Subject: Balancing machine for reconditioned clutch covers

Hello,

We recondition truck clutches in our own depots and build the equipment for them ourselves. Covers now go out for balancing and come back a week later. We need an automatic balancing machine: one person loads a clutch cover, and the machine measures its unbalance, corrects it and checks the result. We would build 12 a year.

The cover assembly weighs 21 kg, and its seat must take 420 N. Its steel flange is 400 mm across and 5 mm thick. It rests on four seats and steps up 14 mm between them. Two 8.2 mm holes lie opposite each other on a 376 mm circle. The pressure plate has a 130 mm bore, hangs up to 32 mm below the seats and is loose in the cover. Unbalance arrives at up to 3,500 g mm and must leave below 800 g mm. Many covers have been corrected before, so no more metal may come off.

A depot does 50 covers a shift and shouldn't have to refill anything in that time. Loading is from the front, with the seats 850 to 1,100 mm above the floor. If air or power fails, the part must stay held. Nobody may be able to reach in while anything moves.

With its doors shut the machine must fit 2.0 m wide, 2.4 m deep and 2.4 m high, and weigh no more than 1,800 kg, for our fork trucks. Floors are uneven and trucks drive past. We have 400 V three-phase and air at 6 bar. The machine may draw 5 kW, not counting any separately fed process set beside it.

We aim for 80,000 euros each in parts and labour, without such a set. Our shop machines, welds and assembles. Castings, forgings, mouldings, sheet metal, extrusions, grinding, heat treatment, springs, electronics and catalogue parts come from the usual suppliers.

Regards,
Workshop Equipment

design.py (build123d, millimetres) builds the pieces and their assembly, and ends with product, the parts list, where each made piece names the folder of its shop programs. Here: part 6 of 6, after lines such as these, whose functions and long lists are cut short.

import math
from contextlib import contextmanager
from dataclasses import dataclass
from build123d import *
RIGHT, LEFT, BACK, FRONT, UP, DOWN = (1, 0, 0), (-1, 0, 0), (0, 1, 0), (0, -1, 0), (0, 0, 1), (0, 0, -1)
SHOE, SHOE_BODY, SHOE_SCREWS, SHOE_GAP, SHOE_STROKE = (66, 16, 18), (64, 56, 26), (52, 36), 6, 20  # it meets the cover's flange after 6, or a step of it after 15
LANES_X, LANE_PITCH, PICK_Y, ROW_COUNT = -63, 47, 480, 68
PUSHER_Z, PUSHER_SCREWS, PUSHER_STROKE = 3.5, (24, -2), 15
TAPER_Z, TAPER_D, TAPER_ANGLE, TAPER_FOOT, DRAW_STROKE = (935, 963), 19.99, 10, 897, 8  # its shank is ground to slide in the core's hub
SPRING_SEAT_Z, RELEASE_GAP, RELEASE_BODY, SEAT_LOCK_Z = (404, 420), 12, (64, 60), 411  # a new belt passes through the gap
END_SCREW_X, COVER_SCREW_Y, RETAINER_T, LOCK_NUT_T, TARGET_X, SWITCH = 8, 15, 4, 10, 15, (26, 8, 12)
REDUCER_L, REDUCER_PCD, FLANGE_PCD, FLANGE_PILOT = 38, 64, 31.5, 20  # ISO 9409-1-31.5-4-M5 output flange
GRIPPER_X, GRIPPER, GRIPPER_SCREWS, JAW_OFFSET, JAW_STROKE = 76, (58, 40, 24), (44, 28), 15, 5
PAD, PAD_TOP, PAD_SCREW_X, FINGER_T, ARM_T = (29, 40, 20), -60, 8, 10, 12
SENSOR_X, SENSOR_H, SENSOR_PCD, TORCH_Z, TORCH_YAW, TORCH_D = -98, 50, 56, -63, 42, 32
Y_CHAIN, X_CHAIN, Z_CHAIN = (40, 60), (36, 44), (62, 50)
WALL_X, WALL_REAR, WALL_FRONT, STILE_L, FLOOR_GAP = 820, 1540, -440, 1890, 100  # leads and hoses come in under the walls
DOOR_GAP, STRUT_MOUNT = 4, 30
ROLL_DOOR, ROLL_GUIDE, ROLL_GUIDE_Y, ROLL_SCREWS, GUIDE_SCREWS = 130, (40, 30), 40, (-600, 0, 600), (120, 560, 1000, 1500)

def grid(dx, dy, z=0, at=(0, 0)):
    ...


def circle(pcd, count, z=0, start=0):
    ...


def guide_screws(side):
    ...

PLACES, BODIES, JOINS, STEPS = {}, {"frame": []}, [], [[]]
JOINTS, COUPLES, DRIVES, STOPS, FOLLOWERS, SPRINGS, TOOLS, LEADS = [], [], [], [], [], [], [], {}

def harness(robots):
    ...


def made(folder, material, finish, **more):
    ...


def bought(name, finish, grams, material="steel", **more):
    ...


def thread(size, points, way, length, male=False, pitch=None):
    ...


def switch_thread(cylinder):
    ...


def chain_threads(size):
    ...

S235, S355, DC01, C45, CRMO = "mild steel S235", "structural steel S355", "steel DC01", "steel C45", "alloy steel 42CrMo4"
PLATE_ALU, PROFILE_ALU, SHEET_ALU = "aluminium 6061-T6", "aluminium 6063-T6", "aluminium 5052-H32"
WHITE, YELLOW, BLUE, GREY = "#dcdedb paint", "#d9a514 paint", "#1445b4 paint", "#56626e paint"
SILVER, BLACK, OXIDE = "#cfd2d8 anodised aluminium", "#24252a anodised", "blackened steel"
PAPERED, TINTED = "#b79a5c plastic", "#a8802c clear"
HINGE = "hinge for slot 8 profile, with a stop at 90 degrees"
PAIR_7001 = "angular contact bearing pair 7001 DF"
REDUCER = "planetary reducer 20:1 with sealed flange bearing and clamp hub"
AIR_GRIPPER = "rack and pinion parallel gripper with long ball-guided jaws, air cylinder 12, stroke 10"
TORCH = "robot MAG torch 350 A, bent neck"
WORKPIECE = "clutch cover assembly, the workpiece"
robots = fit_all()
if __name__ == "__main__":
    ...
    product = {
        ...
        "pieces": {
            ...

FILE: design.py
            "Thrust outer 16": bought(PAIR_7001, "steel", 32),
            "Thrust inner 16": bought(PAIR_7001, "steel", 16),
            "E clip 16": {"bought": "DIN6799 8"},
            "Retainer 16": made("retainer_16", S355, "zinc steel"),
            "Lock nut 16": bought("bearing lock nut M12 x 1", OXIDE, 15, threads=thread(12, [(0, 0, 0)], UP, LOCK_NUT_T, pitch=1)),
            "Coupling 16": bought("disc coupling with clamp hubs, bores 10 and 14", "aluminium", 120, "aluminium"),
            "Short buffer": bought("polyurethane buffer 16 x 10 with M4 stud", "black rubber", 4, "TPU", threads=thread(4, [(0, 0, 0)], DOWN, 8, True)),
            "Long buffer": bought("polyurethane buffer 16 x 20 with M4 stud", "black rubber", 6, "TPU", threads=thread(4, [(0, 0, 0)], DOWN, 8, True)),
            "Limit switch": bought("flat inductive proximity sensor, range 4 mm, 24 V", "black plastic", 8, "PBT-GF30"),
            "Motor hood": made("motor_hood", DC01, GREY),
            "Hood end": made("hood_end", DC01, GREY),
            "Right saddle": made("right_saddle", PLATE_ALU, SILVER),
            "Left saddle": made("left_saddle", PLATE_ALU, SILVER),
            "Right upright": made("right_upright", PLATE_ALU, SILVER),
            "Left upright": made("left_upright", PLATE_ALU, SILVER),
            "Saddle rib": made("saddle_rib", PLATE_ALU, SILVER),
            "Z adapter": made("z_adapter", PLATE_ALU, SILVER),
            "Torch plate": made("torch_plate", PLATE_ALU, SILVER),
            "Motor stool": made("motor_stool", PLATE_ALU, BLACK),
            "Tool plate": made("tool_plate", PLATE_ALU, BLACK),
            "Shelf": made("shelf", PLATE_ALU, BLACK),
            "Tool rib": made("tool_rib", PLATE_ALU, BLACK),
            "Hanger": made("hanger", PLATE_ALU, BLACK),
            "Wrist hub": made("wrist_hub", PLATE_ALU, BLACK),
            "Gripper plate": made("gripper_plate", PLATE_ALU, BLACK),
            "Front arm": made("front_arm", PLATE_ALU, BLACK),
            "Rear arm": made("rear_arm", PLATE_ALU, BLACK),
            "Torch holder": made("torch_holder", PLATE_ALU, BLACK),
            "Torch clamp": made("torch_clamp", PLATE_ALU, BLACK),
            "Home bracket": made("home_bracket", DC01, "black paint"),
            "Reducer case": bought(REDUCER, "steel", 380),
            "Reducer input": bought(REDUCER, "steel", 50),
            "Reducer flange": bought(REDUCER, "steel", 250, threads=thread(5, circle(FLANGE_PCD, 4, REDUCER_L, 45), DOWN, 10)),
            "Gripper body": bought(AIR_GRIPPER, "#3c3e44 anodised", 150, "aluminium", threads=thread(4, grid(*GRIPPER_SCREWS), DOWN, 9) + switch_thread("gripper")),
            "Gripper jaw": bought(AIR_GRIPPER, "steel", 45, threads=thread(4, grid(2 * PAD_SCREW_X, 0, -30, (0, 8)), UP, 5.5)),
            "Gripper pinion": bought(AIR_GRIPPER, "steel", 8),
            "Throttle block": bought("twin one-way throttle with 4 mm push-in fittings", BLACK, 70, "aluminium"),
            "Insulating pad": made("insulating_pad", "phenolic laminate", "#c4bd7c plastic"),
            "Hook finger": made("hook_finger", "copper", "copper"),
            "Straight finger": made("straight_finger", "copper", "copper"),
            "Collision sensor": bought("torch collision sensor, spring seated, 24 V", "aluminium", 620, "aluminium", threads=thread(5, circle(SENSOR_PCD, 4, 0, 45), DOWN, 10) + thread(5, circle(20, 2, -SENSOR_H, TORCH_YAW), UP, 11)),
            "Torch body": bought(TORCH, "black plastic", 520, "brass"),
            "Torch sleeve": bought(TORCH, "#9a1c34 plastic", 160, "PA6"),
            "Torch nozzle": bought(TORCH, "nickel", 90, "copper"),
            "Y tray": made("y_tray", DC01, WHITE),
            "Y stay": made("y_stay", DC01, WHITE),
            "X tray": made("x_tray", DC01, WHITE),
            "X stay": made("x_stay", DC01, WHITE),
            "Z stay": made("z_stay", DC01, WHITE),
            "Slider stay": made("slider_stay", DC01, WHITE),
            "Y chain": bought("energy chain 40 x 25, R60", "black plastic", 330, "PA6-GF30", threads=chain_threads(Y_CHAIN)),
            "Y chain anchor": bought("end bracket for energy chain 40 x 25", "black plastic", 12, "PA6-GF30"),
            "Left X chain": bought("energy chain 36 x 25, R44", "black plastic", 420, "PA6-GF30", threads=chain_threads(X_CHAIN)),
            "Right X chain": bought("energy chain 36 x 25, R44", "black plastic", 420, "PA6-GF30", threads=chain_threads(X_CHAIN)),
            "X chain anchor": bought("end bracket for energy chain 36 x 25", "black plastic", 12, "PA6-GF30"),
            "Left Z chain": bought("energy chain 62 x 25, R50", "black plastic", 420, "PA6-GF30", threads=chain_threads(Z_CHAIN)),
            "Right Z chain": bought("energy chain 62 x 25, R50", "black plastic", 420, "PA6-GF30", threads=chain_threads(Z_CHAIN)),
            "Z chain anchor": bought("end bracket for energy chain 62 x 25", "black plastic", 12, "PA6-GF30"),
            "Door stile": made("door_stile", PROFILE_ALU, "#aab4ba anodised aluminium"),
            "Narrow stile": made("narrow_stile", PROFILE_ALU, "#aab4ba anodised aluminium"),
            "Window stile": made("window_stile", PROFILE_ALU, "#aab4ba anodised aluminium"),
            "Door rail": made("door_rail", PROFILE_ALU, "#aab4ba anodised aluminium"),
            "Narrow rail": made("narrow_rail", PROFILE_ALU, "#aab4ba anodised aluminium"),
            "Window rail": made("window_rail", PROFILE_ALU, "#aab4ba anodised aluminium"),
            "Sill": made("sill", PROFILE_ALU, "#aab4ba anodised aluminium"),
            "Wall post": made("wall_post", PROFILE_ALU, "#aab4ba anodised aluminium"),
            "Rear beam": made("rear_beam", PROFILE_ALU, "#aab4ba anodised aluminium"),
            "Left beam": made("left_beam", PROFILE_ALU, "#aab4ba anodised aluminium"),
            "Right beam": made("right_beam", PROFILE_ALU, "#aab4ba anodised aluminium"),
            "Front beam": made("front_beam", PROFILE_ALU, "#aab4ba anodised aluminium"),
            "Strut": made("strut", PROFILE_ALU, "#aab4ba anodised aluminium"),
            "Roof panel": made("roof_panel", SHEET_ALU, WHITE),
            "Side kick plate": made("side_kick_plate", DC01, WHITE),
            "Front kick plate": made("front_kick_plate", DC01, WHITE),
            "Rear kick plate": made("rear_kick_plate", DC01, WHITE),
            "Low door pane": made("low_door_pane", "acrylic", PAPERED),
            "High door pane": made("high_door_pane", "acrylic", PAPERED),
            "Low narrow pane": made("low_narrow_pane", "acrylic", PAPERED),
            "High narrow pane": made("high_narrow_pane", "acrylic", PAPERED),
            "Low window pane": made("low_window_pane", "acrylic", TINTED),
            "High window pane": made("high_window_pane", "acrylic", TINTED),
            "Low door gasket": bought("U glazing gasket for slot 8 and 5 mm panes, cut to length", "black rubber", 120, "rubber EPDM"),
            "High door gasket": bought("U glazing gasket for slot 8 and 5 mm panes, cut to length", "black rubber", 170, "rubber EPDM"),
            "Low narrow gasket": bought("U glazing gasket for slot 8 and 5 mm panes, cut to length", "black rubber", 115, "rubber EPDM"),
            "High narrow gasket": bought("U glazing gasket for slot 8 and 5 mm panes, cut to length", "black rubber", 165, "rubber EPDM"),
            "Low window gasket": bought("U glazing gasket for slot 8 and 5 mm panes, cut to length", "black rubber", 260, "rubber EPDM"),
            "High window gasket": bought("U glazing gasket for slot 8 and 5 mm panes, cut to length", "black rubber", 240, "rubber EPDM"),
            "Roll door": bought("machine guard roll door 1640 x 1800, weld screen, 24 V 60 W, with guard lock", "aluminium", 24000, "aluminium", threads=thread(8, [(x, 0, 0) for x in ROLL_SCREWS], DOWN, 20) + thread(8, guide_screws(1), LEFT, 17) + thread(8, guide_screws(-1), RIGHT, 17)),
            "Light curtain": bought("safety light curtain 900 mm, type 4, 24 V", "yellow paint", 900, "aluminium"),
            "Post leaf": bought(HINGE, "black paint", 110, "zinc"),
            "Door leaf": bought(HINGE, "black paint", 75, "zinc"),
            "Door knob": bought("mushroom knob 40 with M8 stud", "black plastic", 40, threads=thread(8, [(0, 0, 0)], DOWN, 26, True)),
            "Guard lock": bought("spring-bolted guard lock, coded, two channels, 24 V 6 W to open, with escape lever", "aluminium", 420, "aluminium"),
            "Lock plate": bought("coded tongue plate for a guard lock", "zinc steel", 70),
            "Corner bracket": bought("corner bracket 40 x 40 for slot 8 profile", "aluminium", 50, "aluminium"),
            "Wall foot": bought("levelling foot M8 x 100, base 80 with anchor holes", "zinc steel", 280, threads=thread(8, [(0, 0, 28)], UP, FLOOR_GAP, True)),
            "Strut mount": bought("bonded rubber and steel mount 30 x 30, M8 stud and M8 insert", "black rubber", 55, threads=thread(8, [(0, 0, 0)], DOWN, 16, True) + thread(8, [(0, 0, STRUT_MOUNT)], DOWN, 10)),
            "End cap screw": {"bought": "ISO7380 M3x8", "finish": BLUE},
            "Thin nut M16": {"bought": "ISO4035 M16"},
            "Thin nut M12": {"bought": "ISO4035 M12"},
            "Thin nut M12x1": {"bought": "ISO4035 M12x1"},
            "Nut M8": {"bought": "ISO4032 M8"},
            "Nut M5": {"bought": "ISO4032 M5"},
            "Nut M3": {"bought": "ISO4032 M3"},
            "Lock nut M4": {"bought": "ISO10511 M4"},
            "Washer M5": {"bought": "ISO7089 M5"},
            "Washer M8": {"bought": "ISO7089 M8"},
            "Set screw M8x16": {"bought": "ISO4026 M8x16"},
            "Set screw M6x12": {"bought": "ISO4026 M6x12"},
            "Weld nut M4": bought("hexagon weld nut M4, DIN 929", "steel", 1.2, threads=thread(4, [(0, 0, -0.6)], UP, 4.1)),
            "Clutch cover": bought(WORKPIECE, "steel", 8000, prop=True),
            "Pressure plate": bought(WORKPIECE, OXIDE, 13000, "cast iron", prop=True),
            "Button screw M3x8": {"bought": "ISO7380 M3x8"},
            "Button screw M4x8": {"bought": "ISO7380 M4x8"},
            "Button screw M4x10": {"bought": "ISO7380 M4x10"},
            "Button screw M4x12": {"bought": "ISO7380 M4x12"},
            "Button screw M5x10": {"bought": "ISO7380 M5x10"},
            "Button screw M6x12": {"bought": "ISO7380 M6x12"},
            "Button screw M6x20": {"bought": "ISO7380 M6x20"},
            "Button screw M8x25": {"bought": "ISO7380 M8x25"},
            "Button screw M8x35": {"bought": "ISO7380 M8x35"},
            "Button screw M8x45": {"bought": "ISO7380 M8x45"},
            "Button screw M8x55": {"bought": "ISO7380 M8x55"},
            "Button screw M10x40": {"bought": "ISO7380 M10x40"},

            "Cap screw M3x10": {"bought": "ISO4762 M3x10"},
            "Cap screw M3x12": {"bought": "ISO4762 M3x12"},
            "Cap screw M4x8": {"bought": "ISO4762 M4x8"},
            "Cap screw M4x12": {"bought": "ISO4762 M4x12"},
            "Cap screw M4x16": {"bought": "ISO4762 M4x16"},
            "Cap screw M4x20": {"bought": "ISO4762 M4x20"},
            "Cap screw M4x25": {"bought": "ISO4762 M4x25"},
            "Cap screw M4x30": {"bought": "ISO4762 M4x30"},
            "Cap screw M4x35": {"bought": "ISO4762 M4x35"},
            "Cap screw M4x50": {"bought": "ISO4762 M4x50"},
            "Cap screw M5x12": {"bought": "ISO4762 M5x12"},
            "Cap screw M5x16": {"bought": "ISO4762 M5x16"},
            "Cap screw M5x20": {"bought": "ISO4762 M5x20"},
            "Cap screw M5x25": {"bought": "ISO4762 M5x25"},
            "Cap screw M6x20": {"bought": "ISO4762 M6x20"},
            "Cap screw M6x25": {"bought": "ISO4762 M6x25"},
            "Cap screw M6x60": {"bought": "ISO4762 M6x60"},
            "Cap screw M6x70": {"bought": "ISO4762 M6x70"},
            "Cap screw M8x25": {"bought": "ISO4762 M8x25", "finish": OXIDE},
            "Cap screw M8x30": {"bought": "ISO4762 M8x30", "finish": OXIDE},
            "Cap screw M8x45": {"bought": "ISO4762 M8x45", "finish": OXIDE},
            "Cap screw M8x60": {"bought": "ISO4762 M8x60", "finish": OXIDE},
            "Cap screw M12x40": {"bought": "ISO4762 M12x40", "finish": OXIDE},
            "Cap screw M12x50": {"bought": "ISO4762 M12x50", "finish": OXIDE},
            "Dowel 5x12": {"bought": "ISO2338 5x12"},
            "Dowel 5x16": {"bought": "ISO2338 5x16"},
            "Dowel 8x20": {"bought": "ISO2338 8x20"},
            "Dowel 8x40": {"bought": "ISO2338 8x40"},
            "Dowel 10x40": {"bought": "ISO2338 10x40"},
            "Diamond dowel 5x12": bought("hardened locating pin 4.97, diamond, shank 5 p6, 12 long", "steel", 1.4),
            "Diamond dowel 5x16": bought("hardened locating pin 4.97, diamond, shank 5 p6, 16 long", "steel", 1.9),
        },
        # Screwed together and set true with a dial gauge; then the dowel holes are drilled and reamed through both, and the pieces stay a pair
        "tolerances": {"together": [["Spacer", "Upper flexure"], ["Spacer", "Lower flexure"], ["Spindle nose", "Face plate"],
                                    ["Deck", "Upper flexure"], ["Deck", "Left foot"], ["Deck", "Right foot"]]},
        "bodies": BODIES, "joins": JOINS, "joints": JOINTS, "couples": COUPLES, "stops": STOPS, "followers": FOLLOWERS, "springs": SPRINGS,
        "drives": DRIVES, "tools": TOOLS, "order": STEPS[0],
        # Supply. The cabinet, the welder and its wire drum stand apart. Their leads come in under the rear wall and end at the sockets in the rear skirt;
        # the welder's hose package (current, gas, and 42 V 3 A for the feed motor and gas valve) and the wire conduit end at the feeder's own sockets.
        #   400 V 3~, 16 A: main switch and C16 breaker, then contactors K1 and K2 in series, to the spindle's drive (C10) and a 4 kVA transformer (D10)
        #   200 V 3~, 12 A: from the transformer, by a C10 breaker for each robot, to its four drives
        #   24 V, 10 A: switch-mode supply; 4 A fuses for the brakes (4 x 0.4 A) and the roll door (2.5 A), 2 A for valves and for the guard locks (6 x 0.25 A), 1 A for sensors, light curtain and board
        #   5 V, 0.2 A: from each drive to its encoder.  Air: 6 bar, 8 mm hose, from a filter and a lockable shut-off and exhaust valve on the cabinet
        #   weld: 350 A, 32 V, 50 mm2: feeder, torch, weight, clutch cover, return shoe; the riser and the gripper's pads keep it out of the fixture and all bearings
        #   earth: 6 mm2 to the lug on bare metal under the deck; each motor has its own earth core; covers and walls are bonded by their screws on masked seats
        # Middle socket
        #   spindle motor 4.7 A (14 A peak): 1.5 kW drive, 17 A peak, with a 300 W braking resistor (2.1 kJ a stop), 4 x 1.5 mm2, 28 A plug; encoder: 3 shielded pairs to that drive
        #   transducers: coaxial leads to J2 and J3 of the amplifier board; its J1 to two analogue inputs, 4 x 0.25 mm2
        #   index switch to a counter input and light curtain (two channels) to the safety relay, by the terminal strip and 9 x 0.5 mm2
        #   three control stations outside the guard, at both front stiles and the rear: each stop by two channels to the safety relay, each start to an input, 6 x 0.34 mm2
        #   Stop category 1: the welder is cut off and the drives brake; then K1 and K2 drop and the brakes close
        #   six guard locks in series: two channels to the safety relay, 8 x 0.34 mm2; they get current to open once spindle and robots stand, and stay shut without it
        #   seat sensor, clamp switch and the release and shoe cylinders' switches: 24 V inputs, 4 x 0.14 mm2 each. The spindle creeps through its first turn, and runs up
        #   only with all four seats of the flange down, the drawbar clamped on a workpiece, and release piston and shoe back
        #   valve terminal: six 0.5 A outputs, 10 x 0.34 mm2; without air the draw spring keeps the workpiece clamped
        #   roll door: motor and guard lock (two channels to the safety relay), 8 x 0.5 mm2; it stays locked until the spindle stands, and without current
        # Left and right socket, each by its conduit and loom
        #   Y motor 4.4 A (13 A peak): 750 W drive, 17 A peak, 4 x 0.75 mm2; 16 A power plugs on all robot motors, which don't fit the encoders' sockets
        #   X and Z motors 2.6 A (8 A peak): 400 W drives, 9 A peak, 4 x 0.5 mm2; wrist motor 1.6 A (5 A peak): 200 W drive, 6 A peak, 4 x 0.5 mm2
        #   Z and wrist brakes: a relay on each drive's brake output, 2 x 0.5 mm2 in the power lead; encoders: 3 shielded pairs each
        #   limit, home, collision and gripper switches: 24 V inputs, 3 x 0.14 mm2 each; no arc without a weight in the fingers
        "cables": harness(robots),
        # Measure, turn the light side to the robots, fetch a weight, weld, measure again, release.
        "show": [
            {"move": {"spindle": 710}, "seconds": 1.1},
            {"move": {"left x": -LANE_PITCH, "gripper": 5, "right x": -25, "right z": 30, "right wrist": -25}, "seconds": 0.5},
            {"move": {"left z": -62}, "seconds": 0.3},
            {"move": {"gripper": 3, "return shoe": SHOE_GAP}, "seconds": 0.2},
            {"move": {"left z": 10}, "seconds": 0.3},
            {"move": {"left z": 130, "left x": -60, "left wrist": -50, "pusher 9 g": PUSHER_STROKE}, "seconds": 0.5},
            {"move": {"left x": -158, "left y": -313, "left wrist": 0, "right x": 7, "right y": 245, "right wrist": 10, "pusher 9 g": 0}, "seconds": 1},
            {"move": {"left z": 75, "right z": -66}, "seconds": 0.5},
            {"move": {"right y": 275, "right z": -88}, "seconds": 0.4},
            {"move": {"gripper": 5, "right y": 245, "right z": -66}, "seconds": 0.4},
            {"move": {"left z": 130, "right z": 0, "return shoe": 0}, "seconds": 0.4},
            {"move": {"left x": 0, "left y": 0, "right x": 0, "right y": 0, "right wrist": 0, "gripper": 0}, "seconds": 0.8},
            {"move": {"left z": 0, "spindle": 1080}, "seconds": 0.6},
            {"move": {"release": RELEASE_GAP + DRAW_STROKE}, "seconds": 0.2},
        ],
        "carries": [{"on": ["Fixture ring-1"], "newtons": 420}],
        "spec": {"grams": 1500000, "volts": 400, "watts": 5000},
    }
